**Self-driving base with a collaborative robot arm**

**Who needs it**
- Small-batch machine shops and parts stores, where one person tends several machines and wants a robot to carry and load parts between them.

**What it must do**
- Drive itself forward, sideways and round on the spot, at 0.5 m/s or more.
- Handle 10 kg at the tool face, with the load's centre up to 100 mm beyond it.
- Work ahead and to both sides with the tool pointing down, at tool-face heights of 800 to 1,300 mm, out to 1,050 mm from the arm's base axis.
- Repeat within ±0.1 mm. Taking up the full load must not shift the tool by more than 1 mm through the base giving way.
- Find the work itself after parking up to 10 mm out of place.
- Carry 500 N of part trays on top.
- Run 4 hours, then recharge unattended within 3 hours.

**Limits**
- 1,300 mm long, 850 mm wide and 2,000 mm high with the arm parked.
- Under 350 kg.
- Dry indoor floors with workshop dust, and lips or hollows of 4 mm.

**Interfaces and safety**
- Tool face to ISO 9409-1-50-4-M6.
- Works among people: to be assessed to ISO 3691-4 and ISO 10218.
- Can be locked off for service. A trapped person can be freed with the drives dead.

**Supply**
- 50 a year.
- The arm is our own product, and we repair it joint by joint.
- The maker is a general machine builder with machining, grinding, sheet metal and welding. Outside suppliers offer castings, forgings, mouldings, extrusions, printed parts, rubber and electronics.

## Design

**Moving sideways without losing a wheel**

Sideways travel decides the wheels. Two driven wheels with castors turn on the spot but can't slide along a machine. Steered drive wheels can, but they need steering motors and must swing round before each change of direction. I take four mecanum wheels: four motors and no steering. The price is more wear, and all four wheels must stay loaded.

So each wheel gets a swinging carrier. The pieces add up to about 312 kg, of which some 261 kg is sprung, or 640 N a wheel. The pivot is 120 mm from the axle and the spring 198 mm from the pivot, so the spring carries 640 × 120/198 = 388 N. At 40 N/mm that is 9.7 mm of compression. The wheel can rise 7 mm and drop nearly 5, which covers a 4 mm lip or hollow.

Springs alone spoil the arm's work. At the wheels they give about 109 N/mm, and 10 kg held out sideways would drop the tool by some 6 mm. A hydraulic damper beside each carrier therefore locks at standstill, and the body then stands on the roller treads. I estimate 340 kN m/rad in roll. The load's 98 N × 1.24 m tilts the base 0.36 mrad, which moves the tool about 0.45 mm down and as much sideways, 0.6 mm in all.

The wheels are 203 mm across, with eight rollers at 45 degrees. Each roller is a turned aluminium core with polyurethane moulded over it, running on needle bearings and a hardened 8 mm pin. With trays and payload aboard, a wheel carries about 910 N on average. Climbing a 4 mm lip takes 910 N × 28.2 mm = 25.7 N m, and the 400 W, 50:1 gear motor gives 57. At 53 rpm the base does 0.56 m/s.

**Where the shoulder stands**

A low base with the arm on it looks simple. But with the shoulder at 700 mm, links of 560 and 527 mm reach only about 940 mm out when the tool face is at 1,300. I put the electrics in a cabinet between chassis and arm instead. That brings the deck to 1,100 mm and the shoulder to 1,284. The same links then reach about 1,170 mm at the lowest height and more at the highest. At 1,050 mm the elbow can ride high enough to clear the deck fittings.

The arm stands 240 mm ahead of the middle. In the middle it would split the tray space in two; here the rear of the deck stays free, with about 115 mm under the parked elbow. The 29 kg battery lies on the chassis floor. For tipping sideways I count only 236 kg of base, from my 275 kg mass budget. It resists with 236 × 9.81 × 0.2455 = 570 N m about the wheel line, against roughly 210 from the loaded arm.

Between chassis and cabinet I leave an open waist 79 mm high, with the riser set well in. Two 270-degree safety scanners at opposite corners look out through it and cover all sides.

**Torque along the arm**

At full stretch the payload's centre is 1.32 m from the shoulder and gives 130 N m. My estimated link masses add about 175, so J2 holds 305 N m, and up to 4 more with the wrist cranked. J3 holds about 140, and J4 about 35.

A planetary gearbox with 3 arcminutes of play would let the tool wander 1 mm at 1.23 m, so the joints get strain wave gears. Three sizes cover six axes:

| | Motor × ratio × efficiency | Rated torque | Brake at the joint |
|---|---|---|---|
| J1, J2 | 3.8 × 120 × 0.75 | 340 N m | 480 N m |
| J3 | 1.8 × 120 × 0.75 | 160 N m | 240 N m |
| J4 to J6 | 0.6 × 100 × 0.70 | 40 N m | 80 N m |

J2 peaks at 450 N m, which leaves about 145 for speeding up at full stretch. That is modest, so fast moves have to be made with the arm folded.

A housed size 40 gear is 160 mm across, and the shoulder barrels are 150. J1 to J3 therefore take component sets, with crossed roller bearings in a turned housing of our own. The wrists take complete sealed units. Each joint is a cartridge with gear, motor, brake and encoders, so it can be built and tested on the bench. A 19-bit encoder on the output side resolves 0.015 mm at full reach.

The links are A356 sand castings: shoulder, upper arm, forearm, and one wrist housing used twice. Four patterns suit 50 arms a year; permanent dies would not. The upper arm is a 132 mm tube with a 4 mm wall. J2's peak stresses it to only 9 MPa, so pouring sets the wall, not strength.

**Carrying the arm's moment down**

The foot is held by four M10 screws through the 10 mm aluminium deck into a 15 mm steel plate. If 450 N m tips the arm along a diagonal of the screws, the worst one sees about 2.4 kN. The plate is welded to two 50 × 30 × 3 beams, 190 mm apart. Fore and aft is their worst case: 2.4 kN on each over a 557 mm span, or 58 MPa.

The chassis is mostly laser-cut S235, with 5 mm lying plates and 8 mm main uprights, welded up. At 50 a year this needs jigs but no press tools. The wheel's middle lies 93.5 mm outside the web, so a standing load of 910 N puts about 85 N m on the 25 mm pivot pin, or 55 MPa, and up to a third more when a roller touches the floor at its outer end. The pin sits in the web and a 30 mm boss welded behind it, reamed together. Covers are 1.5 mm sheet, and the hoods and camera housing are laser-sintered PA12.

**Power, stops and cables**

A 48 V, 60 Ah battery holds 2.88 kWh, which is 4.8 hours at an average of 600 W. The wheels peak at 76 A. The arm is held to 15 A while driving and the 24 V converter takes 8, so the total is 99 A on a 100 A supply. One amp in hand is too little: the peak must be measured on a low battery, and the wheel drivers' current limit lowered to suit. Contacts in a front recess charge at 30 A.

On a stop the drives brake on their motors. The brake supply drops after 0.5 s and the contactors open after 0.6 s. A lockable isolator in the side door cuts both the 48 V and the buffered 24 V. A key selector and a hold-to-run button at the rear release one joint or the wheels.

An outside hose pack would snag on machines, so the arm's cables run through hollow shafts. In each output flange they lie in a flat coil of 2.75 turns, which takes up about half of a full turn; the loose cores twist for the rest. They are plugged at every drive board, so one joint can come out alone. A camera beside the tool flange finds the work after parking.

**Building and servicing it**

The chassis is welded, then gets carriers, wheels, dampers, battery and covers. The cabinet frame bolts on, followed by the wired backplate and the deck. The arm is joined up on the bench, lowered into its foot and screwed from inside the cabinet. Panels and doors come last. For service, a cap gives access to each drive board, and radial screws under a rubber band part the links. With both side covers off and its four screws out, the battery slides out sideways, with no lead to unplug.

**Checking against the brief**

- Directions and speed: met forward, at 0.56 m/s; the speed sideways and in turning, where the rollers slip, is to be tested.
- Payload: met on rated torque at J2, J3 and J4, using estimated link masses. J2 has little in hand at full stretch, but at the brief's 1,050 mm the load gives 103 N m instead of 130, so J2 holds at most 278 of its 340.
- Reach: met, about 1,170 mm at the worst height.
- Repeatability: to be tested.
- Shift under load: 0.6 mm calculated without frame flex; to be tested.
- Finding the work: camera fitted; accuracy to be tested.
- Trays: met. With a 300 mm strip of deck carrying all 500 N, I get 14 MPa, against a yield strength of at least 160, and 1 mm of sag.
- Running time: 4.8 hours calculated. Charging: 2 hours plus taper. Both to be tested. To charge unattended it also needs a docking station, which isn't in the model yet.
- Size: met, at 1,150 × 752 × 1,747 mm. The side scanners set the width.
- Mass: met at about 312 kg, though well over my 275 kg budget.
- Lips and hollows: met on travel, and on torque when driving forward; crossing them sideways, and roller wear, to be tested.
- Dust: to be tested. The fans are filtered and the joints' gears sealed. The air inlets below the fans have filter mats, changed through the side door; bare slots would let the fans draw workshop dust into the cabinet. Its floor has openings to the chassis for cables, so a 10 mm foam sheet, slit for each cable, closes them. Mats and foam cost airflow, so the cabinet's temperature has to be measured. The skirts' notches and the floor's cut-outs at the safety scanners still let dust in, and must be closed when the scanners move. The 2.5 mm gaps round both doors let it in too: they add up to about 100 cm², more than the 85 cm² of inlet slots, so the doors need a seal all round before release.
- Tool face: met on screws, pilot bore, dowel hole and rim. The rim is turned to the standard's 63 mm; at 76, which the flange has room for, a tool that centres on the rim wouldn't fit.
- Locking off and freeing a person: both provided; to be tested. But the release needs the 24 V supply: with the isolator off, or from about a minute after the battery runs flat, no brake opens. A separate supply for it, or a release by hand, has to be added.
- ISO 3691-4: missed as it stands. The scan plane is about 300 mm up, so a person lying on the floor can be below it and be run over. Sonars and safety edges cover only the two ends, and the edges work only at docking speed, 0.1 m/s. Before release, both safety scanners must move down and stand out from the chassis corners, to see along all four sides low enough to catch the standard's lying test body, 200 mm across. They must stay live whenever the base moves sideways or turns, and the safety edges must reach out past them.
- ISO 10218: to be tested, contact forces above all.
- Own arm, repaired by joint: met.
- 50 a year: the processes suit it; not costed.

The scanners' new seats, and the edges to match, have still to be worked out. The model doesn't have them: its scan plane is at about 300 mm, and its safety edges cover only the two ends.

Two more risks are mine. The joints have no hard stops, so software limits alone protect the cables; each joint needs a stop that allows its full travel, or a safety-rated limit, before release. And the gear, bearing and snap ring sizes must be checked against data sheets before any housing is cut.

design.py (build123d, millimetres) builds the pieces and their assembly, and ends with product, the parts list, where each made piece names the folder of its shop programs. Part 1 of 5:

FILE: design.py
"""Mobile manipulator: a chassis on four mecanum wheels, a control cabinet and a six-axis collaborative arm.

The front, where the arm stands, is at -x. Sizes come first, then the pieces, then the order in which they go together.
"""

import functools
import math
from contextlib import contextmanager
from types import SimpleNamespace

from build123d import *


# ---------------------------------------------------------------- sizes: body
LENGTH, WIDTH, CORNER = 1100, 620, 55
SKIN, SEAM = 1.5, 0.5  # cover sheet, and the gap between two covers
BEND = 1.5  # inside radius of every fold in it
END, SIDE, SIGNS = LENGTH / 2, WIDTH / 2, (-1, 1)

CHASSIS_SIDE, CHASSIS_BOTTOM, CHASSIS_TOP = 305, 48, 261
CHASSIS_SEAM, END_COVER_BOTTOM, ARCH = 415, 68, 111
PLATE, WALL = 5, 8  # lying and upright plates of the chassis
CHASSIS_FLOOR, CHASSIS_CEILING = CHASSIS_BOTTOM + PLATE, CHASSIS_TOP - PLATE
CHASSIS_INSIDE = CHASSIS_SIDE - SKIN
BULKHEAD_X, WEB_Y, WEB_END, CROSS_WEB_X, BAY_TOP = 231, 148, 500, 445, 165
SPINE, DRIVE_BAY, BAY_Y, APRON_X = 188, 64, 84, 462  # base plate between the wheels
LOW_SCREW_Z, SIDE_TAB_SCREW, END_TAB_SCREW, LID_SCREW_X = 60, (404, 211), (426, 200), 465
# The safety edge stands 13.5 ahead of the front hinges and 25 ahead of the covers. The scanners' fields may be muted, for docking, only under a safely limited 0.1 m/s with the dampers locked:
# pre-travel 3, 30 ms of reaction 3
BUMPER_Z, BUMPER_HEIGHT, BUMPER_DEPTH, BUMPER_END, BUMPER_PROUD, BUMPER_CORNER = 37, 30, 25, 503, 25, 90
RAIL_THICK, RAIL_END, BUMPER_LEAD = 3, 470, (100, 60)
RAIL_RADIUS = BUMPER_CORNER - BUMPER_DEPTH - RAIL_THICK
SONAR_Y, SONAR_Z, SONAR_THREAD = 212, 102, 30
VENT_Z, VENT = 184, (74, 11)
RECESS, RECESS_Z, RECESS_DEPTH, CONTACT_SCREW_Y = (146, 72), 118, 70, 50
SWITCH_X, SWITCH_Z, SWITCH_PLATE, SWITCH_WINDOW, SWITCH_SCREWS = -202, 180, (79, 130, 2), (46, 72, 6), (58, 106)
BATTERY, BATTERY_FOOT, BATTERY_SCREWS = (444, 280, 190), 3, (320, 302)
BATTERY_LEDGE, BATTERY_HANDLE, BATTERY_BAR = 9, (160, 50, 14, 120), (16, 10, 300)  # handle: span, stand-off, grip, height; bars guide and stop it
BATTERY_PLUG, BATTERY_PLUG_AT, BATTERY_PLUG_SCREWS, BRACKET_END = (44, 70, 15), (-190, 115), 86, -158  # the pack slides in from the far side, and into its socket
BREAKER_DEPTH, BREAKER_SCREWS, POLE_PITCH = 60, 90, 24
RISER_X, RISER_Y, RISER_HEIGHT, RISER_THICK, RISER_BLOCK = 415, 193, 80, 4, 40
RISER_BOLTS = (2 * RISER_X - RISER_BLOCK, 2 * RISER_Y - RISER_BLOCK)

# ---------------------------------------------------------------- sizes: wheels and suspension
WHEEL_RADIUS, WHEEL_WIDTH, WHEEL_X, WHEEL_Y = 101.5, 103, 352, 245.5
WHEEL_TURN = {1: 17, -1: 6}
WHEEL_PLATE, WHEEL_DISH, DISH_DEPTH, PLATE_GAP = 188, 112, 5, 56
HUB, HUB_SPIGOT, HUB_CIRCLE, HUB_SCREWS = 88, 46, 75, 8
HUB_END = WHEEL_WIDTH / 2 - DISH_DEPTH
AXLE, KEY, KEYWAY_TO = 30, (8, 7, 63), 18.3  # DIN 6885 key and keyway
ROLLERS, ROLLER_CIRCLE, ROLLER_ANGLE = 8, 79, 45
ROLLER_LENGTH, ROLLER_END = 86.5, 34.7
ROLLER_CORE = ((32, 14), (28, 30), (23, ROLLER_LENGTH / 2))  # diameter and distance from the middle: the tread is 5.8 thick or more all along
ROLLER_PIN, ROLLER_SEAT, PIN_HEAD_SEAT, PIN_COUNTERBORE, PIN_SCREW = 8, 45, 55, 15, (5, 10)  # seats count from the roller's middle
ROLLER_NOTCH = ((23, 34), (20, ROLLER_SEAT))  # radius and floor of each step of a plate's notch
NEEDLE_CUP, NEEDLE_LENGTH, CUP_GRIP, CORE_BORE = 12, 12, 0.03, 10  # drawn cup HK0812 in an R6 seat
THRUST_WASHER, WASHER_RECESS = (18, 1.5), 1  # pressed into the core's ends; a roller has 0.5 of end play

CARRIER_Y, CARRIER_THICK, PIVOT_ARM, SPRING_ARM, SWING, DROOP = 173, 30, 120, 78, 3.5, 2.3  # a wheel rises 7 and drops 5
GEAR_PILOT, GEAR_FLANGE, GEAR_BOLTS = 80, 100, 84
PIVOT, PIVOT_BOSS, BUSH, BUSH_LENGTH, BUSH_FLANGE, BUSH_GRIP = 25, (40, 30), 28, 11.5, 1.5, 0.05  # flanged bush to ISO 3547
SPRING, SPRING_WIRE, SPRING_COILS, SPRING_PRELOAD = 26, 5, 17, 9.6  # 40 N/mm: 640 N at the wheel, its share of the sprung weight
TAIL_TOP, TAIL_BOTTOM, SPRING_POCKET, GUIDE_FLANGE, BUMP_GAP = 15, -40, 3, 4, 12.5
GUIDE, DRAW_BOLT, DRAW_BOLT_HEAD = 14, 6, 11  # an M6 bolt through the carrier draws the spring short for fitting, and is then taken out
SPRING_FOOT = WHEEL_RADIUS + TAIL_TOP - SPRING_POCKET
SPRING_LENGTH = CHASSIS_CEILING - GUIDE_FLANGE - SPRING_FOOT
# A damper's valve is open only while the base drives. Shut, it holds its wheel by 24 kN/mm, and the body stands on the treads' 1.5 kN/mm:
# 340 kN m/rad in roll, so that taking up 10 kg at full side reach moves the tool 0.5
DAMPER, DAMPER_ROD, DAMPER_EYE, DAMPER_LENGTH, DAMPER_STROKE = 28, 10, (12, 22, 14), 135, (13, 9)  # eye: bore, outside, width; stroke in and out
DAMPER_ARM, DAMPER_Y, DAMPER_SLEEVE, DAMPER_VALVE = 66, 128, 18, (22, 36, 48)  # valve: diameter, drop from the upper eye, reach
DAMPER_X = WHEEL_X - DAMPER_ARM

# ---------------------------------------------------------------- sizes: cabinet and deck
FLOOR_Z = CHASSIS_TOP + RISER_HEIGHT
FLOOR_TOP = FLOOR_Z + PLATE
SKIRT_BOTTOM, SKIRT_TOP, CABINET_TOP, DECK_BOTTOM, DECK_THICK = 340, 457, 1078, 1090, 10
DECK_TOP, DECK_FOAM = DECK_BOTTOM + DECK_THICK, 17  # the foam is drawn at its free thickness; the deck squeezes it to 12
TUBE, TUBE_DEPTH, TUBE_WALL = 40, 30, 2
POST_X, MID_POST_X, POST_Y = 471, -213, SIDE - SKIN - TUBE_DEPTH / 2
FRAME_INSIDE = POST_Y - TUBE_DEPTH / 2
LOW_RAIL_Z, TOP_RAIL_Z = 459, CABINET_TOP - TUBE / 2
SCREW_OFFSET, SKIRT_ROWS, PANEL_ROWS = 11, (354, 447), (466, 765, 1065)
END_SCREWS, SKIRT_TAB = [(i * 204, 472) for i in SIGNS], (24, 50, 3)  # an end panel's foot is screwed to two tabs on its skirt
DECK_SCREWS = [(x, k * 270) for x in (-269, 155) for k in SIGNS]  # beside those at the corners
DOOR_BAY_X = (MID_POST_X + POST_X) / 2
BEAM, BEAM_WALL, BEAM_SPACING, BACKING = 50, 3, 190, (220, 176, 15)  # under the arm
RIB_X, RIB_THICK, RIB_HEIGHT = 372, 4, 40  # two ribs carry the sides of the frame in to the riser
FLOOR_SEAL = (-290, 368), 181, 10  # both its ends, half its width, and its thickness
RIVET_NUT, RIVET_NUT_HEAD, RIVET_NUT_LENGTH = 6, 9, 10.5  # M4 with a countersunk head, for every screw that goes into a tube
SCANNER_X, SCANNER_Y, SCANNER_BODY, SCANNER_TOP, SKIRT_NOTCH = 470, -225, 100, 410, 393
BRACKET_THICK, BRACKET_FOOT = 3, (-78, 40)
LAMP_Z, LAMP_WINDOW, LAMP, LAMP_SCREWS = 898, 150, (130, 33), 104
PORT_Z, PORTS, PORT_PITCH, PORT = 409, 4, 27, (17, 22)

DOOR_GAP, DOOR_DEPTH = 2.5, 14.5
STRIKE, HINGE_POST, NUT_PLATE = (20, 3, 480), (20, 4), 5  # angles (leg, wall, length) stiffen both edges of a doorway
DOOR_PAD = (10, 6, 120)  # foam on the strike, drawn at its free thickness; the latch squeezes it to 4
CLEAT, CLEAT_INSET, DOOR_CABLE, DOOR_LEAD = 16, 90, 9, 6  # cable cleats on both sides of a hinge
CLEAT_CHANNELS = [(x, DOOR_CABLE) for x in (-15, -5, 5, 15)] + [(x, DOOR_LEAD) for x in (-23.5, 23.5)]
SIDE_DOOR = SimpleNamespace(width=600, height=541, centre=119, z=757.5, hinges=180)
FRONT_DOOR = SimpleNamespace(width=424, height=509, centre=0, z=764.5, hinges=162)
HINGE, HINGE_LEAF, HINGE_PROUD, HINGE_SCREW_X, HINGE_PITCH = (68, 85), 3, 6, 20, 30
LATCH, LATCH_INSET, LATCH_CUTOUT = (40, 147, 4), 55, (26, 116)
POCKET_AT, POCKET, POCKET_DEPTH, ISOLATOR_SCREWS, ISOLATOR_PLATE = (-40, 126.5), (113, 106), 45, 48, (88, 2.5)
SCREEN_Z, SCREEN, SCREEN_SCREWS = 122, (214, 112), (166, 170)
FAN_Y, FAN_Z, FAN, FAN_SCREWS = 110, 900, 120, 105
INLET_Z, INLET_FILTER = 600, 12  # the air inlets' height, and the thickness of their filters, which are screwed on like the fans
RELEASE_AT = {"Release selector": (-30, 1005), "Release button": (30, 1005)}  # brake release, in the rear panel

BACKPLATE_X, BACKPLATE_Z, BACKPLATE_THICK, BACKPLATE_SCREW = (-120, 443), (440, 1073), 6, 230
RAIL_X, RAIL_Z, RAIL_LENGTH, DUCT_ROWS = 160, 760, 540, (660, 860)  # EN 60715 top-hat rail, 35 x 7.5
DRIVER, DRIVER_PLACES = (170, 110, 40), ((20, 550), (280, 550))
COMPUTER, COMPUTER_PLACE = (200, 120, 60), (30, 975)
CONVERTER, CONVERTER_PLACE = (160, 100, 40), (300, 975)
ARM_CONTROLLER, ARM_CONTROLLER_X, EAR = (240, 220, 140), -170, 8
RESISTOR, RESISTOR_PLACE = (30, 75, 16), (170, 975)
BUFFER, BUFFER_AT = (160, 100, 50), (-460, -100)

BEACON_AT, BEACON_SCREWS, STOP_AT, STOP_HOLE, STOP_GUARD = (-388, 185), 96, (-380, -195), 22.3, (88, 36)
STOP_FLOOR, STOP_WELL, STOP_SCREWS = 4, 44, 68  # the button is clamped in the guard's floor, over a hole that clears its nut
WHIP_X, WHIP_Y, WHIP_HEIGHT, WHIP_LENGTH, PUCK_AT = -243, 237, 50, 205, (-416, -8)
HOOD_X, HOOD_WIDTH, HOOD_HEIGHT, HOOD_Y, HOOD_WALL = 18, 86, 86, (136, 208, 308), 3  # HOOD_Y: its foot, crest and mouth
HOOD_SCREWS, SIDE_SCANNER_Y, SIDE_SCANNER_SCREWS, HOOD_LEAD_Y = (68, 200), 258, 40, 195
BOX_END, BOX_WIDTH, BOX_HEIGHT, BOX_SCREWS, PLUG_X = 36, 80, 60, ((24, -29), (24, 29), (-105, -29), (-105, 29)), -35

# ---------------------------------------------------------------- sizes: arm
ARM_X, FOOT, FOOT_RIM, FOOT_CONE = -240, 228, 5, 81
FOOT_CIRCLE, FOOT_BOLT_SEAT, FOOT_SCALLOP, FOOT_DOWELS = 190, 20, 38, 170  # four M10, two 8 mm dowels
FOOT_SLOT = (10, 8, 11)  # length, width and depth: one dowel places the foot, and the other, in this slot, only clocks it
FOOT_LEDGE, FOOT_LEAD, FOOT_LEAD_Z = 12, 25, 32  # J1's output flange is screwed down on a ledge inside the foot; the loom's plugs pass the hole under it
SHOULDER_HEIGHT, SHOULDER_BRANCH, J1_MOUTH = 184, 100, FOOT_CONE + 1
UPPER_ARM, UPPER_TUBE, UPPER_OFFSET = 560, 132, 87
FOREARM, FOREARM_OFFSET, FOREARM_WALL, J4_MOUTH, ELBOW_ANGLE = 527, 79, 5, 18, 40
WRIST_AXIS, WRIST_BRANCH = 66, 76  # from a wrist's mouth to its branch, and from its axis to the next mouth
BARRELS = {"J1": 204, "J2": 200, "J3": 185, "wrist": 148}  # from the mouth to the top of the cap
FOREARM_ROWS = ((0, 68, 61), (40, 66, 60.5), (90, 62, 59), (150, 59, 57.5), (260, 57, 56), (370, 54, 54), (460, 51, 51), (FOREARM, 48, 48))  # x, half width, half depth
TOOL_BODY, TOOL_FACE, TOOL_DISC = 62, 71, 63
TOOL_CIRCLE, TOOL_RECESS, TOOL_DOWEL = 50, 31.5, 6  # ISO 9409-1-50-4-M6
TOOL_SOCKET, TOOL_SOCKET_LENGTH, TOOL_SOCKET_Z = 10, 13, -42  # M8 socket to IEC 61076-2-104, in the flange's far side
CAMERA, CAMERA_RADIUS, CAMERA_OFFSET, CAMERA_BACK, CAMERA_FRONT = (94, 70), 24, 89, 5, -143
CAMERA_WALL, CAMERA_PLATE, SADDLE_WIDTH, SADDLE_SCREWS, CAMERA_LEAD_Z = 2.5, 5, 56, (36, (-28, -54)), -41

# In a joint cartridge z runs from the housing's mouth inward, and the output lies at -z
CAST_WALL, CAP_WALL, CAP, CAP_SPIGOT, CAP_SCREWS = 4, 5, 7, 10, 3  # CAP_WALL: as cast, round the seat of a cap
COLLAR, SPIGOT_END, RADIAL_Z, BAND = 4, 20, 12.5, 2
RADIAL_OFFSET, DOWEL, DOWEL_GRIP = 6, 4, 0.03  # one radial screw stands this many degrees off, and dowels clock the rest: a joint goes together one way, and keeps its zero
OUTPUT_PILOT, PILOT_DEPTH, TUBE_HEAD = 32, 6, 10  # in the inner ring of a wrist's gear: the output flange's pilot, and behind it the cable tube's head
OUTPUT_DOWEL = 10  # its length: it is pressed flush into the web of a wrist's output flange, and slides into that ring
RETAINER, HUB_WASHER, ROLLER_SHOULDER, ROLLER_LAND = 6, 3, 4, 4  # round the crossed roller bearing of J1 to J3: three thicknesses, and how much of a ring each covers
OUTER_NIP, INNER_NIP, NIP_BAND = 0.15, 0.1, 0.02  # its rings, sold up to 0.1 and 0.075 narrow, stand proud of housing and hub: retainer and hub washer clamp them as their screws draw them down
BEARING_WIDTH, SNAP_RING, SNAP_GROOVE, WAVE_SPRING = 7, 1.5, 1.6, 1  # k5 journals; the front bearing lies between a shoulder and a snap ring, the rear one slides against a wave spring
O_RING_CORD, GLAND = 1.5, 1.2  # O-rings at the spline, and lip seals outside and inside the rotor shaft, shut the gear's grease in
BEARING_FIT, SEAT_GRIP, STATOR_GRIP = 0.02, 0.03, 0.09  # interference on the shaft's ground seats, and of a stator shrunk into its case
BONDED, BAND_STRETCH = 0.04, 0.022  # play of a seat that takes retaining compound; how far a rubber band is drawn open
GENERATOR_WIDTH, END_TURNS, BRAKE_LENGTH, ENCODER_LENGTH, BOARD_POSTS = 13, 4, 14, 8, 5
MOTOR_LEAD_ANGLE, ENCODER_LEAD_ANGLE, STATOR_SCREW_ANGLE = 180, 300, 100
LEAD_NOTCH, LEAD_RELIEF, LEAD_RELIEF_DEPTH = 16, 20, 18  # the motor's leads leave by a notch in the back of its case, and pass the barrel's neck in a relief

# The power stage of J1 to J3 lies on a gap pad and a plate, which is screwed with paste to two lugs of the casting.
# Vias 0.7, pad 0.4, plate 1 and lugs 0.2 K/W: the 10 W of rated load leave the switches 23 K over the casting
HEAT_PLATE, HEAT_PLATE_EDGE, GAP_PAD, GAP_PAD_FITTED, GAP_PAD_AT = 3, -8, (16, 36, 1.5), 1.2, (-29, -2.5)
LUG_ANGLES, LUG_ARC, LUG_REACH, LUG_THICK, LUG_SCREW_INSET = (130, 230), 60, 17, 10, 11  # reach and inset count from the barrel's outside

# Keyed sockets with their plugs in: length, width, height over the board, and columns, rows and pitch of the contacts
PLUGS = {"Heavy plug": (17.8, 12.6, 24, 3, 2, 5.7), "Light plug": (10, 7.4, 17.6, 3, 2, 3), "Motor plug": (10, 4.4, 17.6, 3, 1, 3), "Bus plug": (8.4, 6.5, 15.5, 3, 2, 2.5),
         "Ethernet plug": (8.3, 4.3, 7.3, 4, 1, 1.25), "Brake plug": (5.9, 4.5, 8, 2, 1, 2), "Encoder plug": (10.8, 4.3, 7.3, 6, 1, 1.25)}
BOARD_THICK, HEAVY_PIN, HEAVY_PEG, GROMMET_LIP = 1.6, 1.8, (8.2, -5.6), 1  # the heavy sockets' holes are drawn; the smaller ones are left to the layout

# The arm's loom is gripped in each board's grommet, runs free through the hub, and lies in a flat coil in the output flange, to which its outer end is tied.
# The coil winds up or opens by 180 degrees (wrists 230); the rest of a full turn twists 870 (580) of loose cores, by about 220 degrees a metre
HEAVY_CORE, LIGHT_CORE, CORE_GAP, SIGNAL_CORES, POWER_CORES = 2.6, 1.6, 0.1, 6, 6  # fine strands in ETFE: 2.5 mm2; 0.75 or 0.5 mm2, or a twisted pair
COIL_QUARTERS, COIL_LEAD_IN, COIL_LIFT, LOOM_ANGLE = 11, 35, 2.3, 45  # quarter turns; the loom leaves a coil, and passes the next board's rim, at LOOM_ANGLE
TIE_BASE, TIE_SCREW = 2, 5.5


def loom_size(name, power_core, coil):
    """Loose cores, two deep: those for the signals, then those for the motors. coil: the first and last radius of its coil."""
    cores = [LIGHT_CORE] * SIGNAL_CORES + [power_core] * POWER_CORES
    return type("Loom", (), dict(name=name, cores=cores, coil=coil, width=sum(d + CORE_GAP for d in cores[::2]), thick=2 * (power_core + CORE_GAP)))


HEAVY_LOOM, LIGHT_LOOM = loom_size("Heavy", HEAVY_CORE, (28, 46)), loom_size("Light", LIGHT_CORE, (18, 31.5))


def board_size(**sizes):
    """rim: the radius at which cables pass the board, the motor's and the brake's at their angles; sockets: plug, x, y and turn of each."""
    return type("Board", (), sizes)


LARGE_BOARD = board_size(name="Large drive board", d=108, hole=24, circle=68, posts=4, first_post=45, rim=58, motor_lead=166, brake_lead=80, phase_core=2.2, sockets={
    "hub power": ("Heavy plug", 8, -31, 0), "rim power": ("Heavy plug", 38, 4, 90), "wrist power": ("Light plug", 21, -13, 0), "hub bus": ("Bus plug", 3, 31, 0), "rim bus": ("Bus plug", 13, 31, 0),
    "hub Ethernet": ("Ethernet plug", 4, 44, 90), "rim Ethernet": ("Ethernet plug", 11.5, 44, 90),
    "motor": ("Heavy plug", -44.5, -2.5, 90), "brake": ("Brake plug", 27, 39, 0), "encoder": ("Encoder plug", 41, -20, 90)})
SMALL_BOARD = board_size(name="Small drive board", d=80, hole=18, circle=46, posts=3, first_post=0, rim=42.2, motor_lead=180, brake_lead=205, phase_core=1.6, sockets={
    "hub power": ("Light plug", 15, -15, 0), "rim power": ("Light plug", 28, 11.5, 90), "hub bus": ("Bus plug", 2, -28, 0), "rim bus": ("Bus plug", 12, -28, 0),
    "hub Ethernet": ("Ethernet plug", -2, 32, 90), "rim Ethernet": ("Ethernet plug", 5.5, 32, 90),
    "motor": ("Motor plug", -31, 0, 90), "brake": ("Brake plug", -19, -29, 0), "encoder": ("Encoder plug", 31, -11, 90)})


def shaft_size(**sizes):
    """A hollow rotor shaft with the cable tube inside it. Bearings, seals and the shaft's ring: bore, outside and width; word begins the names of their pieces."""
    h = type("Shaft", (), sizes)
    h.journal, h.bearing_outside = h.bearing[:2]
    h.generator_seat = h.brake_seat = h.journal - 1
    h.collar, h.rotor_seat, h.brake_flats, h.encoder_seat = h.journal + 3.6, h.journal + 2, h.journal - 2.6, h.journal - 3
    h.seal_lip = math.ceil(h.journal + h.ring[1] - h.ring[0])  # bore of the shoulder behind the shaft seal, which the opened ring passes; a sleeve through it backs the bearing's inner ring while the shaft is pressed in
    h.brake_hub, h.spring_bore, h.encoder_ring = h.journal + 5, h.journal + 7, h.journal + 9
    h.tube, h.tube_journal, h.encoder_boss, h.bush_bore = h.tube_seal[0], h.tube_bearing[0], h.tube_bearing[1] + 3, h.cable_bore - 1.4
    return h


# The heavy plug, 21.8 across its corners, passes the wide shaft's bush of 24.6; the light one, 12.4, and the smaller ones pass the slim shaft's of 13.6
WIDE_SHAFT = shaft_size(word="Large ", numbers=(6808, 6706), bearing=(40, 52, BEARING_WIDTH), tube_bearing=(30, 37, 4), seal=(40, 47, 4), tube_seal=(32, 42, 4), snap_ring=(48.9, 53.5),
                        ring=(38.5, 43.1, 1.5), bore=34, cable_bore=26, tube_seat=32, tube_collar=34)
SLIM_SHAFT = shaft_size(word="", numbers=(6805, 6703), bearing=(25, 37, BEARING_WIDTH), tube_bearing=(17, 23, 4), seal=(25, 32, 4), tube_seal=(18, 24, 3), snap_ring=(34.2, 38.2),
                        ring=(24.2, 27.7, 1.2), bore=19.5, cable_bore=15, tube_seat=26, tube_collar=29)


def joint_size(**sizes):
    """One size of joint, with the places along its axis worked out."""
    s = type("Joint", (), sizes)
    s.socket = s.barrel - 2 * BAND  # outside of the socket that takes the output flange
    if s.roller:  # a component set, in a housing of the robot's own
        s.ring = RETAINER + s.roller[2]
        s.cup_z = s.ring + HUB_WASHER
        s.flange_z = s.cup_z + s.cup
        s.gear = s.flange_z + s.flange_thick + GLAND - 1
        s.race, s.recess = s.roller[1] - 2 * ROLLER_LAND, s.circle - s.access - 3
        s.bolt_z, s.hub_z, s.tube_z, s.tube_head = RETAINER + OUTER_NIP, s.ring - INNER_NIP, 2 - s.web, s.ring
    else:
        s.recess = s.spigot - 4 * s.radial
        s.bolt_z, s.tube_z, s.tube_head = s.flange_z, PILOT_DEPTH, PILOT_DEPTH + TUBE_HEAD
    s.case_z = s.flange_z + s.flange_thick
    s.seat = s.case_z + s.case_flange  # depth of the shoulder in the housing
    s.generator_z = s.gear - GENERATOR_WIDTH
    s.front_bearing = s.gear + 7
    s.shaft_ring_z = s.front_bearing - s.shaft.ring[2]  # at J1 to J3 a snap ring on the shaft takes the wave generator's thrust when the load drives the gear
    s.stator_z = s.front_bearing + BEARING_WIDTH + 4
    s.rear_bearing = s.stator_z + s.stator_length
    s.case_end = s.rear_bearing + 4
    s.bell_end = s.case_end + 6
    s.encoder_z = s.bell_end + BRAKE_LENGTH
    s.ring_z, s.output_ring_z, s.tube_bearing = s.encoder_z + 0.5, s.encoder_z + 3.5, s.encoder_z + 7.2
    s.tube_end = s.tube_bearing + s.shaft.tube_bearing[2] + 0.3
    s.board_z = s.encoder_z + ENCODER_LENGTH + BOARD_POSTS
    s.cooled, s.lug_z = s.board is LARGE_BOARD, s.board_z - GAP_PAD_FITTED - HEAT_PLATE
    s.case_back, s.case_bore = s.stator + 13, s.stator - STATOR_GRIP
    s.case = s.case_back + 1  # the barrel's neck
    s.coil_z = -s.web - COIL_LIFT - s.loom.width / 2
    return s


# Housed gears of size 40 and 32 are 160 and 138 across, too much for these barrels. J1 to J3 take catalogue cup sets (CSG-40-2A, CSG-32-2A) and crossed roller bearings (RB7013, RB6013):
# spline_outside, flange_thick, circle, bolt, and the pilot (spline, pilot) are the circular spline's; cup is from the flexspline's face to it; boss and the output sizes are the flexspline's
LARGE = joint_size(name="large", gear_size=40, ratio=120, barrel=150, flange=140, circle=120, bolt=6, mounts=8, bolts=8, bolt_length=90, access=11, roller=(70, 100, 13),
                   spline_outside=135, spline=110, pilot=4, cup=34, boss=(64, 4), flange_thick=17, case_flange=10, keeper=35, flexspline=102, output_circle=50, output_bolt=10, output_length=22,
                   web=8, spigot=134, radial=6, radials=8, first_radial=0, radial_length=16, clocked=0, stator=94, stator_length=34, rotor=56, brake=94,
                   shaft=WIDE_SHAFT, loom=HEAVY_LOOM, board=LARGE_BOARD, rated=340, peak=450, speed=120, bears="382 N m", motor="3.8 N m 950 W", holds="4 N m", grams=(1700, 350, 950, 580))
MEDIUM = joint_size(name="medium", gear_size=32, ratio=120, barrel=138, flange=126, circle=100, bolt=5, mounts=8, bolts=8, bolt_length=80, access=9.5, roller=(60, 90, 13),
                    spline_outside=110, spline=90, pilot=3, cup=28, boss=(52, 3), flange_thick=14, case_flange=10, keeper=30, flexspline=82, output_circle=40, output_bolt=8, output_length=20,
                    web=7, spigot=122, radial=5, radials=8, first_radial=0, radial_length=16, clocked=45 - ELBOW_ANGLE, stator=76, stator_length=26, rotor=46, brake=76,
                    shaft=SLIM_SHAFT, loom=LIGHT_LOOM, board=LARGE_BOARD, rated=160, peak=240, speed=180, bears="178 N m", motor="1.8 N m 680 W", holds="2 N m", grams=(890, 300, 480, 370))
SMALL = joint_size(name="small", gear_size=20, ratio=100, barrel=104, flange=92, circle=83, bolt=4, mounts=6, bolts=6, bolt_length=25, roller=None, spline=68, ring=16, ring_outside=72, race=54,
                   flange_z=16, flange_thick=7, case_flange=6, keeper=12, gear=42, flexspline=52, output_circle=42, output_bolt=5, output_length=16,
                   web=6, spigot=90, radial=4, radials=6, first_radial=30, radial_length=12, stator=60, stator_length=22, rotor=36, brake=58,
                   shaft=SLIM_SHAFT, loom=LIGHT_LOOM, board=SMALL_BOARD, rated=40, peak=55, speed=180, bears="52 N m", motor="0.6 N m 200 W", holds="0.8 N m", grams=(450, 350, 230, 180))
# Rated torque is the motor's through its gear at 75% (wrists 70%), and lies under the gear's own rating (bears). grams: gear, output bearing, motor and brake.
# With 10 kg at full stretch, 100 off the flange, J2 holds about 305 N m and J3 140; their peaks leave about 4 and 10 rad/s2 for speeding up.
# J1's bearing takes 450 N m of tilt in service, and bears 1160. The brakes hold 480, 240 and 80 N m at the joints, under the gears' repeated peaks of 802, 459 and 107.
JOINT_SIZES = (LARGE, MEDIUM, SMALL)

# ---------------------------------------------------------------- common features
PITCH = {3: 0.5, 4: 0.7, 5: 0.8, 6: 1, 8: 1.25, 10: 1.5}
CLEAR = {3: 3.4, 4: 4.5, 5: 5.5, 6: 6.6, 8: 9, 10: 11}
TAP_DRILL = {3: 2.5, 4: 3.3, 5: 4.2, 6: 5, 8: 6.8, 10: 8.5}
COUNTERSINK = 2.24  # head of ISO 10642 over its thread
TAPPING, TAPPING_PILOT = 3.5, 2.7
UP, DOWN = (0, 0, 1), (0, 0, -1)
ON_BASE = (Align.CENTER, Align.CENTER, Align.MIN)
HANGING = (Align.CENTER, Align.CENTER, Align.MAX)
drilled = []


def piece(make):
    """Builds a piece once, and keeps the list of its drilled holes with it."""

    @functools.cache
    @functools.wraps(make)
    def made(*sizes):
        first = len(drilled)
        part = make(*sizes)
        part.holes = drilled[first:]
        del drilled[first:]
        return part

    return made


def frame(origin, z=UP, x=None):
    return Location(Plane(origin, x_dir=x, z_dir=z))


def polar(radius, angle):
    return radius * math.cos(math.radians(angle)), radius * math.sin(math.radians(angle))


def circle_of(diameter, count, z, way=UP, start=0):
    """Places on a bolt circle, facing up or down."""
    return [frame((*polar(diameter / 2, start + 360 * k / count), z), way) for k in range(count)]


def radial(diameter, count, z, start=0):
    """Places round a cylinder, facing outward."""
    return [frame((*polar(diameter / 2, start + 360 * k / count), z), (*polar(1, start + 360 * k / count), 0), UP) for k in range(count)]


def corners(width, height, x=0, y=0):
    return [(x + i * width / 2, y + k * height / 2) for i in SIGNS for k in SIGNS]


def facing(points, z, way=UP):
    return [frame((*point, z), way) for point in points]


def broken(profile):
    """A profile of (diameter, z) with a chamfer at each corner that gives a third number."""
    points = []
    for k, (d, z, *edge) in enumerate(profile):
        for other in (profile[k - 1], profile[(k + 1) % len(profile)]) if edge else ():
            share = edge[0] / math.hypot((other[0] - d) / 2, other[1] - z)
            points.append((d + (other[0] - d) * share, z + (other[1] - z) * share))
        points += [] if edge else [(d, z)]
    return points


def half_section(profile):
    """The sketch that is revolved about z to give a round piece."""
    points = [(d / 2, z) for d, z in broken(profile)]
    turning = sum(a[0] * b[1] - b[0] * a[1] for a, b in zip(points, points[1:] + points[:1]))
    with BuildSketch(Plane.XZ) as section:
        Polygon(*(points if turning > 0 else points[::-1]), align=None)
    return section.sketch


def ring(inside, outside, z0, z1):
    return [(inside, z0), (outside, z0), (outside, z1), (inside, z1)]


def point_of(d):
    """Length of a twist drill's point."""
    return d / 2 / math.tan(math.radians(59))


def cut_holes(places, profile, **hole):
    cutter = Solid.revolve(half_section(profile).face(), 360, Axis.Z)
    add([place * cutter for place in places], mode=Mode.SUBTRACT)
    drilled.extend(SimpleNamespace(at=place.position, along=-Plane(place).z_dir, **hole) for place in places)


def drill(places, d, depth, through=True, sink=0, kind="drill"):
    """Drilled or reamed holes. Each place looks out of the metal; sink is the diameter of a countersink."""
    mouth = [(0, 0.5), (sink, 0.5), (sink, 0), (d, (d - sink) / 2)] if sink else [(0, 0.5), (d, 0.5)]
    bottom = [(d, -depth - 1), (0, -depth - 1)] if through else [(d, -depth), (0, -depth - point_of(d))]
    cut_holes(places, mouth + bottom, kind=kind, d=d, depth=depth, through=through, sink=sink)


def ream(places, d, depth, through=True):
    drill(places, d, depth, through, kind="ream")


def tap(places, m, depth, through=True):
    """Tapped holes, at the thread's major diameter; a blind one is drilled three pitches deeper."""
    core, floor = TAP_DRILL[m], depth + 3 * PITCH[m]
    bottom = [(m, -depth - 1), (0, -depth - 1)] if through else [(m, -depth), (core, -depth), (core, -floor), (0, -floor - point_of(core))]
    cut_holes(places, [(0, 0.5), (m, 0.5)] + bottom, kind="tap", d=m, depth=depth, through=through, sink=0)


def block(x, y, z, mode=Mode.ADD):
    """A box between two values on each axis."""
    add(Solid.make_box(abs(x[1] - x[0]), abs(y[1] - y[0]), abs(z[1] - z[0]), Plane((min(x), min(y), min(z)))), mode=mode)


def both(size):
    return -size / 2, size / 2


def rod(d, start, end):
    start, end = Vector(start), Vector(end)
    return Solid.make_cylinder(d / 2, (end - start).length, Plane(start, z_dir=end - start))


def pierce(points, d):
    """Round holes in the sketch that is open."""
    with Locations(*points):
        Circle(d / 2, mode=Mode.SUBTRACT)


@piece
def make_ring(inside, outside, z0, z1):
    """Washers, bearing rings and other plain rings."""
    with BuildPart() as part:
        revolve(half_section(ring(inside, outside, z0, z1)), Axis.Z)
    return part.part


# ---------------------------------------------------------------- standard parts
CAP_HEAD = {3: (5.5, 2.5), 4: (7, 3), 5: (8.5, 4), 6: (10, 5), 8: (13, 6), 10: (16, 8)}  # ISO 4762: head, key
BUTTON_HEAD = {3: (5.7, 1.65, 2), 4: (7.6, 2.2, 2.5), 6: (10.5, 3.3, 4), 10: (17.5, 5.5, 6)}  # ISO 7380: head, height, key


def hex_socket(key, top, depth):
    with BuildSketch(Plane.XY.offset(top)) as socket:
        RegularPolygon(key / 2, 6, major_radius=False)
    extrude(socket.sketch, -depth, mode=Mode.SUBTRACT)


@piece
def make_cap_screw(m, length):
    head, key = CAP_HEAD[m]
    with BuildPart() as screw:
        revolve(half_section([(0, -length), (m, -length, m / 10), (m, 0), (head, 0), (head, m, m / 10), (0, m)]), Axis.Z)
        hex_socket(key, m, 0.55 * m)
    return screw.part


@piece
def make_button_screw(m, length):
    head, height, key = BUTTON_HEAD[m]
    with BuildPart() as screw:
        with BuildSketch(Plane.XZ):
            with BuildLine():
                Polyline((0.22 * head, height), (0, height), (0, -length), (0.4 * m, -length), (m / 2, m / 10 - length), (m / 2, 0), (head / 2, 0), (head / 2, 0.15 * height))
                RadiusArc((head / 2, 0.15 * height), (0.22 * head, height), -0.6 * head)
            make_face()
        revolve(axis=Axis.Z)
        hex_socket(key, height, 0.6 * height)
    return screw.part


@piece
def make_flanged_screw(m, length):
    with BuildPart() as screw:
        revolve(half_section([(0, -length), (m, -length, m / 10), (m, 0), (2.36 * m, 0), (2.36 * m, 0.2 * m), (1.7 * m, 0.2 * m), (1.7 * m, 0.55 * m, 0.3 * m), (0, 0.55 * m)]), Axis.Z)
        hex_socket(0.6 * m, 0.55 * m, 0.4 * m)
    return screw.part


@piece
def make_countersunk_screw(m, length):
    with BuildPart() as screw:
        revolve(half_section([(0, -length), (m, -length, m / 10), (m, (1 - COUNTERSINK) * m / 2), (COUNTERSINK * m, 0), (0, 0)]), Axis.Z)
        hex_socket(0.63 * m, 0, 0.45 * m)
    return screw.part


@piece
def make_tapping_screw(d, length):
    with BuildPart() as screw:
        revolve(half_section([(0, -length), (0.2 * d, -length), (d, 0.8 * d - length), (d, 0), (1.9 * d, 0), (1.9 * d, 0.83 * d, 0.35 * d), (0, 0.83 * d)]), Axis.Z)
    return screw.part


@piece
def make_set_screw(m, length):
    with BuildPart() as screw:
        revolve(half_section([(0, -length), (m, -length, m / 8), (m, 0), (0, 0)]), Axis.Z)
        hex_socket(m / 2, 0, 0.6 * m)
    return screw.part


@piece
def make_rivet_nut():  # drawn without the bulge that setting raises behind the wall
    plain, sunk = 4, (RIVET_NUT_HEAD - RIVET_NUT) / 2
    with BuildPart() as nut:
        revolve(half_section([(CLEAR[4], 0), (RIVET_NUT_HEAD, 0), (RIVET_NUT, -sunk), (RIVET_NUT, -RIVET_NUT_LENGTH), (TAP_DRILL[4], -RIVET_NUT_LENGTH), (TAP_DRILL[4], -plain), (CLEAR[4], -plain)]), Axis.Z)
        tap([frame((0, 0, -plain))], 4, RIVET_NUT_LENGTH - plain)
    return nut.part


@piece
def make_dowel(d, length):
    with BuildPart() as dowel:
        revolve(half_section([(0, 0), (d, 0, d / 10), (d, length, d / 10), (0, length)]), Axis.Z)
    return dowel.part


@piece
def make_lock_nut(thread, flats, thick):
    with BuildPart() as nut:
        with BuildSketch():
            RegularPolygon(flats / 2, 6, major_radius=False)
            Circle(thread / 2, mode=Mode.SUBTRACT)
        extrude(amount=thick)
    return nut.part


@piece
def make_o_ring(bore, cord):
    with BuildPart() as seal:
        Torus((bore + cord) / 2, cord / 2)
    return seal.part


@piece
def make_lip_seal(shaft, outside, width):  # its lip looks to -z and is drawn free
    case = outside + 0.1
    with BuildPart() as seal:
        revolve(half_section([(shaft - 0.3, 0.8), (shaft + 1.6, 0.4), (shaft + 2.6, width - 1), (outside - 2, width - 1), (outside - 2, 0), (case, 0), (case, width, 0.4), (shaft + 1, width)]), Axis.Z)
    return seal.part


# ---------------------------------------------------------------- chassis
BUMPER_CENTRE, COVER_CENTRE = (END + BUMPER_PROUD - BUMPER_CORNER, CHASSIS_SIDE - BUMPER_CORNER), (END - CORNER, CHASSIS_SIDE - CORNER)
STRUTS = corners(2 * (WHEEL_X - SPRING_ARM), 2 * CARRIER_Y)


def nose(radius, cut, centre=BUMPER_CENTRE):
    """The chassis' front in plan, with the given corner radius, as far back as x = -cut."""
    with BuildSketch() as plan:
        RectangleRounded(2 * (centre[0] + radius), 2 * (centre[1] + radius), radius)
        with Locations((-cut, 0)):
            Rectangle(LENGTH, LENGTH, align=(Align.MAX, Align.CENTER), mode=Mode.INTERSECT)
    return plan.sketch


def wrap(half_width, seam, z):
    """The section of a cover that wraps round the front, from seam to seam."""
    with BuildSketch(Plane.XY.offset(z)) as section:
        RectangleRounded(LENGTH, 2 * half_width, CORNER)
        RectangleRounded(LENGTH - 2 * SKIN, 2 * (half_width - SKIN), CORNER - SKIN, mode=Mode.SUBTRACT)
        with Locations((-seam - SEAM / 2, 0)):
            Rectangle(LENGTH, LENGTH, align=(Align.MAX, Align.CENTER), mode=Mode.INTERSECT)
    return section.sketch


def arches():
    """Both wheel arches, seen from the side."""
    with BuildSketch() as arch:
        with Locations(*[(i * WHEEL_X, WHEEL_RADIUS) for i in SIGNS]):
            Circle(ARCH)
            Rectangle(2 * ARCH, WHEEL_RADIUS, align=(Align.CENTER, Align.MAX))
    return arch.sketch


FRONT_FACE = Plane((-END, 0, 0), (0, -1, 0), (-1, 0, 0))  # seen from ahead: x to the right, y up


@piece
def make_base_plate():
    with BuildPart() as plate:
        with BuildSketch():
            Rectangle(2 * BULKHEAD_X + WALL, 2 * CHASSIS_INSIDE)
            Rectangle(2 * APRON_X, 2 * SPINE)
            add([nose(RAIL_RADIUS, APRON_X), nose(RAIL_RADIUS, APRON_X).rotate(Axis.Z, 180)])
            with Locations(*corners(2 * WHEEL_X, 2 * (BAY_Y + 60))):
                RectangleRounded(2 * DRIVE_BAY, 120, 8, mode=Mode.SUBTRACT)
            RectangleRounded(BATTERY[0] - 140, BATTERY[1] - 80, 20, mode=Mode.SUBTRACT)
            pierce(STRUTS, DRAW_BOLT_HEAD + 1)
        extrude(amount=PLATE)
        tap(facing(corners(*BATTERY_SCREWS), PLATE), 5, PLATE)
    return plate.part


@piece
def make_bulkhead():
    height = CHASSIS_CEILING - CHASSIS_FLOOR
    rows = [LOW_SCREW_Z] + [SWITCH_Z + k * SWITCH_SCREWS[1] / 2 for k in SIGNS]
    with BuildPart() as plate:
        with BuildSketch():
            Rectangle(2 * CHASSIS_INSIDE, height, align=(Align.CENTER, Align.MIN))
            with Locations((0, height / 2)):
                RectangleRounded(2 * WEB_Y - 50, height - 56, 20, mode=Mode.SUBTRACT)
                with GridLocations(WEB_Y + CHASSIS_INSIDE, 0, 2, 1):
                    RectangleRounded(100, height - 56, 20, mode=Mode.SUBTRACT)
        extrude(amount=WALL / 2, both=True)
        tap([frame((i * CHASSIS_INSIDE, z - CHASSIS_FLOOR, 0), (i, 0, 0)) for i in SIGNS for z in rows], 4, 10, through=False)
    return plate.part


@piece
def make_web():
    root, lid = BULKHEAD_X + WALL / 2, CHASSIS_TOP - SKIN
    with BuildPart() as plate:
        with BuildSketch():
            Polygon((root, CHASSIS_FLOOR), (WEB_END, CHASSIS_FLOOR), (WEB_END, 130), (LID_SCREW_X + 15, lid), (CHASSIS_SEAM + 1, lid), (CHASSIS_SEAM + 1, CHASSIS_CEILING), (root, CHASSIS_CEILING), align=None)
            with Locations((WHEEL_X, 0)):
                RectangleRounded(2 * DRIVE_BAY, 2 * BAY_TOP, 12, mode=Mode.SUBTRACT)
            with Locations((DAMPER_X, WHEEL_RADIUS)):
                SlotCenterToCenter(2 * DAMPER_STROKE[0], DAMPER_SLEEVE + 6, rotation=90, mode=Mode.SUBTRACT)
            with Locations((WHEEL_X + 20, (BAY_TOP + CHASSIS_CEILING) / 2)):
                SlotOverall(130, 44, mode=Mode.SUBTRACT)
        extrude(amount=WALL / 2, both=True)
        tap([frame((DAMPER_X, WHEEL_RADIUS + DAMPER_LENGTH, WALL / 2))], 8, WALL)
        ream([frame((WHEEL_X + PIVOT_ARM, WHEEL_RADIUS, WALL / 2))], PIVOT, WALL)
        tap([frame((LID_SCREW_X, lid, 0), (0, 1, 0))], 4, 9, through=False)
    return plate.part


@piece
def make_pivot_boss():
    """Welded behind a web and reamed with it: the pivot pin's moment goes into a long seat, and its screw only keeps it in."""
    d, length = PIVOT_BOSS
    with BuildPart() as boss:
        Cylinder(d / 2, length, align=ON_BASE)
        ream([frame((0, 0, length))], PIVOT, length)
    return boss.part


@piece
def make_battery_bar():
    """Two under the top plate keep the battery level as it is drawn out; one on the base plate stops it over its screw holes."""
    with BuildPart() as bar:
        Box(*BATTERY_BAR, align=ON_BASE)
    return bar.part


@piece
def make_cross_web():
    """Ties the two webs of an axle together beside their pivots, and so takes the moment of the overhung wheels."""
    width, height = 2 * WEB_Y - WALL, BAY_TOP - CHASSIS_FLOOR
    with BuildPart() as plate:
        with BuildSketch():
            Rectangle(width, height, align=(Align.CENTER, Align.MIN))
            with Locations((0, height / 2)):
                SlotOverall(width - 90, height - 56, mode=Mode.SUBTRACT)
        extrude(amount=PLATE / 2, both=True)
    return plate.part


@piece
def make_top_plate():
    with BuildPart() as plate:
        with BuildSketch():
            Rectangle(2 * CHASSIS_SEAM - SEAM, 2 * CHASSIS_INSIDE)
            RectangleRounded(2 * BULKHEAD_X - 40, 2 * RISER_Y - 30, 15, mode=Mode.SUBTRACT)  # cable ways
            with GridLocations(624, 0, 2, 1):
                RectangleRounded(124, 2 * WEB_Y - 40, 15, mode=Mode.SUBTRACT)
        extrude(amount=PLATE)
        drill(facing(STRUTS, PLATE), CLEAR[6], PLATE, sink=6 * COUNTERSINK)
    return plate.part


@piece
def make_cover_tab():
    with BuildPart() as tab:
        with BuildSketch():
            Polygon((CHASSIS_SEAM - 22, 206), (CHASSIS_SEAM + 22, 182), (CHASSIS_SEAM + 22, 215), (CHASSIS_SEAM - 1, CHASSIS_CEILING), (CHASSIS_SEAM - 40, CHASSIS_CEILING), align=None)
        extrude(amount=PLATE / 2, both=True)
        tap(facing([SIDE_TAB_SCREW, END_TAB_SCREW], PLATE / 2), 4, PLATE)
    return tab.part


@piece
def make_riser_flat(length):
    with BuildPart() as flat:
        Box(length, RISER_HEIGHT, RISER_THICK, align=ON_BASE)
    return flat.part


@piece
def make_riser_block():
    with BuildPart() as post:
        Box(RISER_BLOCK, RISER_BLOCK, RISER_HEIGHT, align=ON_BASE)
        tap([frame((0, 0, RISER_HEIGHT))], 10, 24, through=False)
    return post.part


@piece
def make_bumper_rail():
    with BuildPart() as rail:
        extrude(nose(RAIL_RADIUS + RAIL_THICK, RAIL_END) - nose(RAIL_RADIUS, 0), BUMPER_HEIGHT, dir=UP)
        with BuildSketch(FRONT_FACE):
            with Locations((BUMPER_LEAD[0], BUMPER_LEAD[1] - BUMPER_Z)):
                Circle(3)
        extrude(amount=-CORNER, mode=Mode.SUBTRACT)
    return rail.part


@piece
def make_safety_edge():
    inside = RAIL_RADIUS + RAIL_THICK
    with BuildPart() as edge:
        extrude(nose(inside + BUMPER_DEPTH, BUMPER_END) - nose(inside, 0), BUMPER_HEIGHT, dir=UP)
        rims = [rim for rim in edge.edges() if rim.bounding_box().size.Z < 0.1 and (rim.center().X < 1 - END - BUMPER_PROUD or rim.geom_type == GeomType.CIRCLE and rim.radius > inside + 1)]
        fillet(rims, 4)
    return edge.part


def switch_screws():
    return corners(*SWITCH_SCREWS, SWITCH_X, SWITCH_Z)


def side_cover_screws():
    return [(i * BULKHEAD_X, LOW_SCREW_Z) for i in SIGNS] + [(i * SIDE_TAB_SCREW[0], SIDE_TAB_SCREW[1]) for i in SIGNS]

@piece
def make_side_cover(with_switch):
    with BuildPart() as cover:
        with BuildSketch():
            with Locations((0, CHASSIS_BOTTOM)):
                Rectangle(2 * CHASSIS_SEAM - SEAM, CHASSIS_TOP - CHASSIS_BOTTOM, align=(Align.CENTER, Align.MIN))
            add(arches(), mode=Mode.SUBTRACT)
            pierce(side_cover_screws(), CLEAR[4])
            if with_switch:
                pierce(switch_screws(), CLEAR[4])
                with Locations((SWITCH_X, SWITCH_Z)):
                    RectangleRounded(*SWITCH_WINDOW, mode=Mode.SUBTRACT)
        extrude(amount=SKIN)
    return cover.part


@piece
def make_switch_plate():
    with BuildPart() as plate:
        with BuildSketch():
            RectangleRounded(*SWITCH_PLATE[:2], 2)
            RectangleRounded(*SWITCH_WINDOW, mode=Mode.SUBTRACT)
            pierce(corners(*SWITCH_SCREWS), CLEAR[4])
        extrude(amount=SWITCH_PLATE[2])
    return plate.part


def upright_pair(pitch, x=0, y=0):
    return [(x, y + k * pitch / 2) for k in SIGNS]


@piece
def make_battery_breaker():
    with BuildPart() as breaker:
        block(both(SWITCH_WINDOW[0]), both(SWITCH_WINDOW[1]), (-BREAKER_DEPTH, -SEAM))
        block(both(SWITCH_WINDOW[0]), both(BREAKER_SCREWS + 14), (-PLATE - 8, -PLATE))
        with BuildSketch():  # the rocker lies sunk, so that nothing knocks it
            RectangleRounded(SWITCH_WINDOW[0] - 2, SWITCH_WINDOW[1] - 2, SWITCH_WINDOW[2] - 1)
        extrude(amount=-4, mode=Mode.SUBTRACT)
        tap(facing(upright_pair(BREAKER_SCREWS), -PLATE), 4, 8)
    return breaker.part


@piece
def make_breaker_bracket():
    """Holds the breaker on the frame, so that the cover comes off with no lead on it. It is welded on its inner side only."""
    root = WALL / 2 - BULKHEAD_X
    with BuildPart() as bracket:
        with BuildSketch():
            with Locations((root, SWITCH_Z)):
                Rectangle(BRACKET_END - root, 2 * (CHASSIS_CEILING - SWITCH_Z), align=(Align.MIN, Align.CENTER))
                Rectangle(2 * (SWITCH_X - root), SWITCH_WINDOW[1] + 2, align=(Align.MIN, Align.CENTER), mode=Mode.SUBTRACT)
        extrude(amount=PLATE)
        drill(facing(upright_pair(BREAKER_SCREWS, SWITCH_X, SWITCH_Z), PLATE), CLEAR[4], PLATE, sink=4 * COUNTERSINK + 2 * SUNK)
        tap(facing(switch_screws()[2:], PLATE), 4, PLATE)
    return bracket.part


@piece
def make_socket_bracket():
    root = WALL / 2 - BULKHEAD_X
    with BuildPart() as bracket:
        with BuildSketch():
            with Locations((root, BATTERY_PLUG_AT[1])):
                Rectangle(BRACKET_END - root, 2 * (BATTERY_PLUG_AT[1] - CHASSIS_FLOOR), align=(Align.MIN, Align.CENTER))
            with Locations(BATTERY_PLUG_AT):
                RectangleRounded(BATTERY_PLUG[0] + 4, BATTERY_PLUG[1] + 4, 2, mode=Mode.SUBTRACT)
        extrude(amount=PLATE)
        tap(facing(upright_pair(BATTERY_PLUG_SCREWS, *BATTERY_PLUG_AT), PLATE), 4, PLATE)
    return bracket.part


@piece
def make_battery_socket():  # its guide pins and its insert, which floats by 3, are left out
    width, height, depth = BATTERY_PLUG
    with BuildPart() as jack:
        block(both(width), both(height), (-depth, PLATE + 20))
        block(both(width), both(BATTERY_PLUG_SCREWS + 14), (PLATE, PLATE + 4))
        drill(facing(upright_pair(BATTERY_PLUG_SCREWS), PLATE + 4), CLEAR[4], 4)
    return jack.part


@piece
def make_end_cover(with_recess):
    with BuildPart() as cover:
        extrude(wrap(CHASSIS_SIDE, CHASSIS_SEAM, END_COVER_BOTTOM), CHASSIS_TOP - END_COVER_BOTTOM, dir=UP)
        with BuildSketch(Plane.XZ):
            add(arches())
            with Locations((-END_TAB_SCREW[0], END_TAB_SCREW[1])):
                Circle(CLEAR[4] / 2)
        extrude(amount=WIDTH, both=True, mode=Mode.SUBTRACT)
        with BuildSketch(FRONT_FACE):
            with Locations(*[(i * SONAR_Y, SONAR_Z) for i in SIGNS]):
                Circle(SONAR_THREAD / 2 + 0.25)
            with Locations(*[(i * SONAR_Y, VENT_Z) for i in SIGNS]):
                SlotOverall(*VENT, rotation=90)
            if with_recess:
                with Locations((0, RECESS_Z)):
                    Rectangle(*RECESS)
        extrude(amount=-SKIN, mode=Mode.SUBTRACT)
    return cover.part


@piece
def make_end_lid():
    with BuildPart() as lid:
        with BuildSketch():
            add(nose(CORNER - SKIN, CHASSIS_SEAM + SEAM / 2, COVER_CENTRE))
            pierce([(-LID_SCREW_X, k * WEB_Y) for k in SIGNS], CLEAR[4])
        extrude(amount=SKIN)
    return lid.part


def fold_pan(width, height, depth):
    """A folded pan with open corners: its floor lies on z = 0 and its four sides rise to depth."""
    fold, gap = BEND + SKIN, 0.25
    block(both(width - 2 * fold), both(height - 2 * fold), (0, SKIN))
    for plane, across, along in ((Plane.XZ, width, height), (Plane.YZ, height, width)):
        with BuildSketch(plane) as channel:
            with Locations((0, depth)):
                RectangleRounded(across, 2 * depth, fold)
                RectangleRounded(across - 2 * SKIN, 2 * (depth - SKIN), BEND, mode=Mode.SUBTRACT)
                Rectangle(across, 2 * depth, align=(Align.CENTER, Align.MAX), mode=Mode.INTERSECT)
        extrude(channel.sketch, along / 2 - fold - gap, both=True)
    for x, y in corners(width - 2 * fold, height - 2 * fold):
        block((x - gap * math.copysign(1, x), x + math.copysign(fold, x)), (y - gap * math.copysign(1, y), y + math.copysign(fold, y)), (-1, depth), Mode.SUBTRACT)


@piece
def make_charging_recess():
    with BuildPart() as pan:
        fold_pan(RECESS[0] + 2 * SKIN, RECESS[1] + 2 * SKIN, RECESS_DEPTH)
        with BuildSketch():
            with GridLocations(2 * CONTACT_SCREW_Y, 0, 2, 1):
                Circle(CLEAR[4] / 2)
            Circle(15)
        extrude(amount=SKIN, mode=Mode.SUBTRACT)
    return pan.part


@piece
def make_charging_contacts():
    with BuildPart() as pad:
        block(both(2 * CONTACT_SCREW_Y + 24), both(50), (0, 16))
        for k in SIGNS:
            block(both(84), (5 * k, 20 * k), (16, 19))
        tap(facing([(i * CONTACT_SCREW_Y, 0) for i in SIGNS], 0, DOWN), 4, 10, through=False)
    return pad.part


@piece
def make_sonar():
    with BuildPart() as sensor:
        revolve(half_section([(0, -38), (SONAR_THREAD, -38), (SONAR_THREAD, 0), (34, 0), (34, 2, 0.8), (0, 2)]), Axis.Z)
    return sensor.part


@piece
def make_battery():
    with BuildPart() as pack:
        Box(*BATTERY, align=ON_BASE)
        fillet(pack.edges().filter_by(Axis.Z), 8)
        with BuildSketch():
            RectangleRounded(BATTERY_SCREWS[0] + 30, BATTERY_SCREWS[1] + 2 * BATTERY_LEDGE, 5)
            pierce(corners(*BATTERY_SCREWS), CLEAR[5])
        extrude(amount=BATTERY_FOOT)
        span, stand_off, grip, height = BATTERY_HANDLE
        with BuildSketch(Plane.XY.offset(height)):  # a handle on each long face
            RectangleRounded(span, BATTERY[1] + 2 * stand_off, 1.5 * grip)
            RectangleRounded(span - 2 * grip, BATTERY[1] + 2 * (stand_off - grip), grip / 2, mode=Mode.SUBTRACT)
        extrude(amount=grip)
        with Locations(frame((BATTERY_PLUG_AT[0], -BATTERY[1] / 2, BATTERY_PLUG_AT[1] - CHASSIS_FLOOR), (0, -1, 0), (1, 0, 0))):
            Box(*BATTERY_PLUG, align=ON_BASE)
    return pack.part


# ---------------------------------------------------------------- suspension and wheel drives
PIN_COLLAR = CARRIER_Y - CARRIER_THICK / 2 - BUSH_FLANGE - WEB_Y - WALL / 2
PIN_END = PIN_COLLAR + CARRIER_THICK + 2 * BUSH_FLANGE + 0.3
PIN_THREAD, BOSS_END = 19, -WALL - PIVOT_BOSS[1]
PIVOT_PIN = [(TAP_DRILL[10], BOSS_END + 1), (PIVOT - 0.02, BOSS_END + 1, 1), (PIVOT - 0.02, 0), (44, 0, 0.5), (44, PIN_COLLAR, 0.5), (PIVOT - 0.04, PIN_COLLAR), (PIVOT - 0.04, PIN_END, 1), (TAP_DRILL[10], PIN_END)]
GUIDE_END = GUIDE_FLANGE + SPRING_LENGTH - BUMP_GAP
SPRING_GUIDE = [(0, 0), (SPRING + 1, 0, 0.5), (SPRING + 1, GUIDE_FLANGE, 0.5), (GUIDE, GUIDE_FLANGE), (GUIDE, GUIDE_END, 0.5), (0, GUIDE_END)]


def carrier_outline():
    """x runs toward the pivot, y up."""
    boss, tail = GEAR_FLANGE / 2 + 2, -SPRING_ARM - 20
    with BuildSketch() as outline:
        Polygon((tail, TAIL_BOTTOM), (-boss - 8, TAIL_BOTTOM), (-boss, -boss), (boss, -boss), (boss + 8, -36), (PIVOT_ARM + 26, -22), (PIVOT_ARM + 26, 22), (boss + 8, 36), (boss, boss), (-boss, boss), (-boss - 8, TAIL_TOP), (tail, TAIL_TOP), align=None)
        fillet(outline.vertices().group_by(Axis.X)[-1], 18)
        fillet([corner for corner in outline.vertices() if corner.X < PIVOT_ARM - 20], 7)
    return outline.sketch


@piece
def make_carrier():
    with BuildPart() as arm:
        extrude(carrier_outline(), CARRIER_THICK / 2, both=True)
        Hole(GEAR_PILOT / 2)
        with Locations((PIVOT_ARM, 0)):
            Hole(BUSH / 2)
        tap(facing([*corners(GEAR_BOLTS, GEAR_BOLTS), (-DAMPER_ARM, 0)], CARRIER_THICK / 2), 8, CARRIER_THICK)
        add(rod(SPRING + 1, (-SPRING_ARM, TAIL_TOP - SPRING_POCKET, 0), (-SPRING_ARM, TAIL_TOP, 0)), mode=Mode.SUBTRACT)
        under_spring = [frame((-SPRING_ARM, TAIL_BOTTOM, 0), (0, -1, 0))]
        drill(under_spring, DRAW_BOLT_HEAD, DRAW_BOLT + 1, through=False)
        drill(under_spring, CLEAR[DRAW_BOLT], TAIL_TOP - SPRING_POCKET - TAIL_BOTTOM)
    return arm.part


@piece
def make_pivot_pin():
    with BuildPart() as pin:
        revolve(half_section(PIVOT_PIN), Axis.Z)
        tap([frame((0, 0, PIN_END)), frame((0, 0, BOSS_END + 1), DOWN)], 10, PIN_THREAD, through=False)
    return pin.part


@piece
def make_pivot_bush():
    with BuildPart() as bush:
        outside, end = BUSH + BUSH_GRIP, BUSH_FLANGE - BUSH_LENGTH
        revolve(half_section([(PIVOT, end), (outside, end, 0.5), (outside, 0), (35, 0), (35, BUSH_FLANGE), (PIVOT, BUSH_FLANGE, 0.5)]), Axis.Z)
    return bush.part


@piece
def make_end_washer():
    """Holds a wheel on its axle, and a carrier on its pin."""
    with BuildPart() as washer:
        with BuildSketch():
            Circle(19)
            Circle(CLEAR[10] / 2, mode=Mode.SUBTRACT)
        extrude(amount=4)
    return washer.part


@piece
def make_spring_guide():
    with BuildPart() as guide:
        revolve(half_section(SPRING_GUIDE), Axis.Z)
        tap([frame((0, 0, 0), DOWN)], 6, 14, through=False)
        tap([frame((0, 0, GUIDE_END))], DRAW_BOLT, 22, through=False)
    return guide.part


SLEEVE_END, WASHER_M8 = DAMPER_EYE[2] / 2 + 0.15, (8.4, 16, 0, 1.6)
SLEEVE_REACH = {"Upper": WEB_Y - WALL / 2 - DAMPER_Y, "Lower": CARRIER_Y - CARRIER_THICK / 2 - DAMPER_Y}  # from the middle of an eye to the web, and to the carrier
DAMPER_GLAND, DAMPER_PISTON = DAMPER_LENGTH - DAMPER_EYE[1] / 2 - DAMPER_STROKE[0] - 3, (22, 70, 80)  # from the upper eye; the piston's diameter and both its faces


def damper_sleeve_profile(end):
    """z runs from the middle of the eye toward the screw's head."""
    journal, foot, bore = DAMPER_EYE[0] - 0.03, -SLEEVE_REACH[end], 8.5
    return [(bore, foot), (DAMPER_SLEEVE, foot), (DAMPER_SLEEVE, -SLEEVE_END, 0.5), (journal, -SLEEVE_END), (journal, SLEEVE_END, 0.3), (bore, SLEEVE_END)]


@piece
def make_damper_sleeve(end):
    with BuildPart() as sleeve:
        revolve(half_section(damper_sleeve_profile(end)), Axis.Z)
    return sleeve.part


def along_damper(d, start, end):
    return rod(d, (-start, 0, 0), (-end, 0, 0))
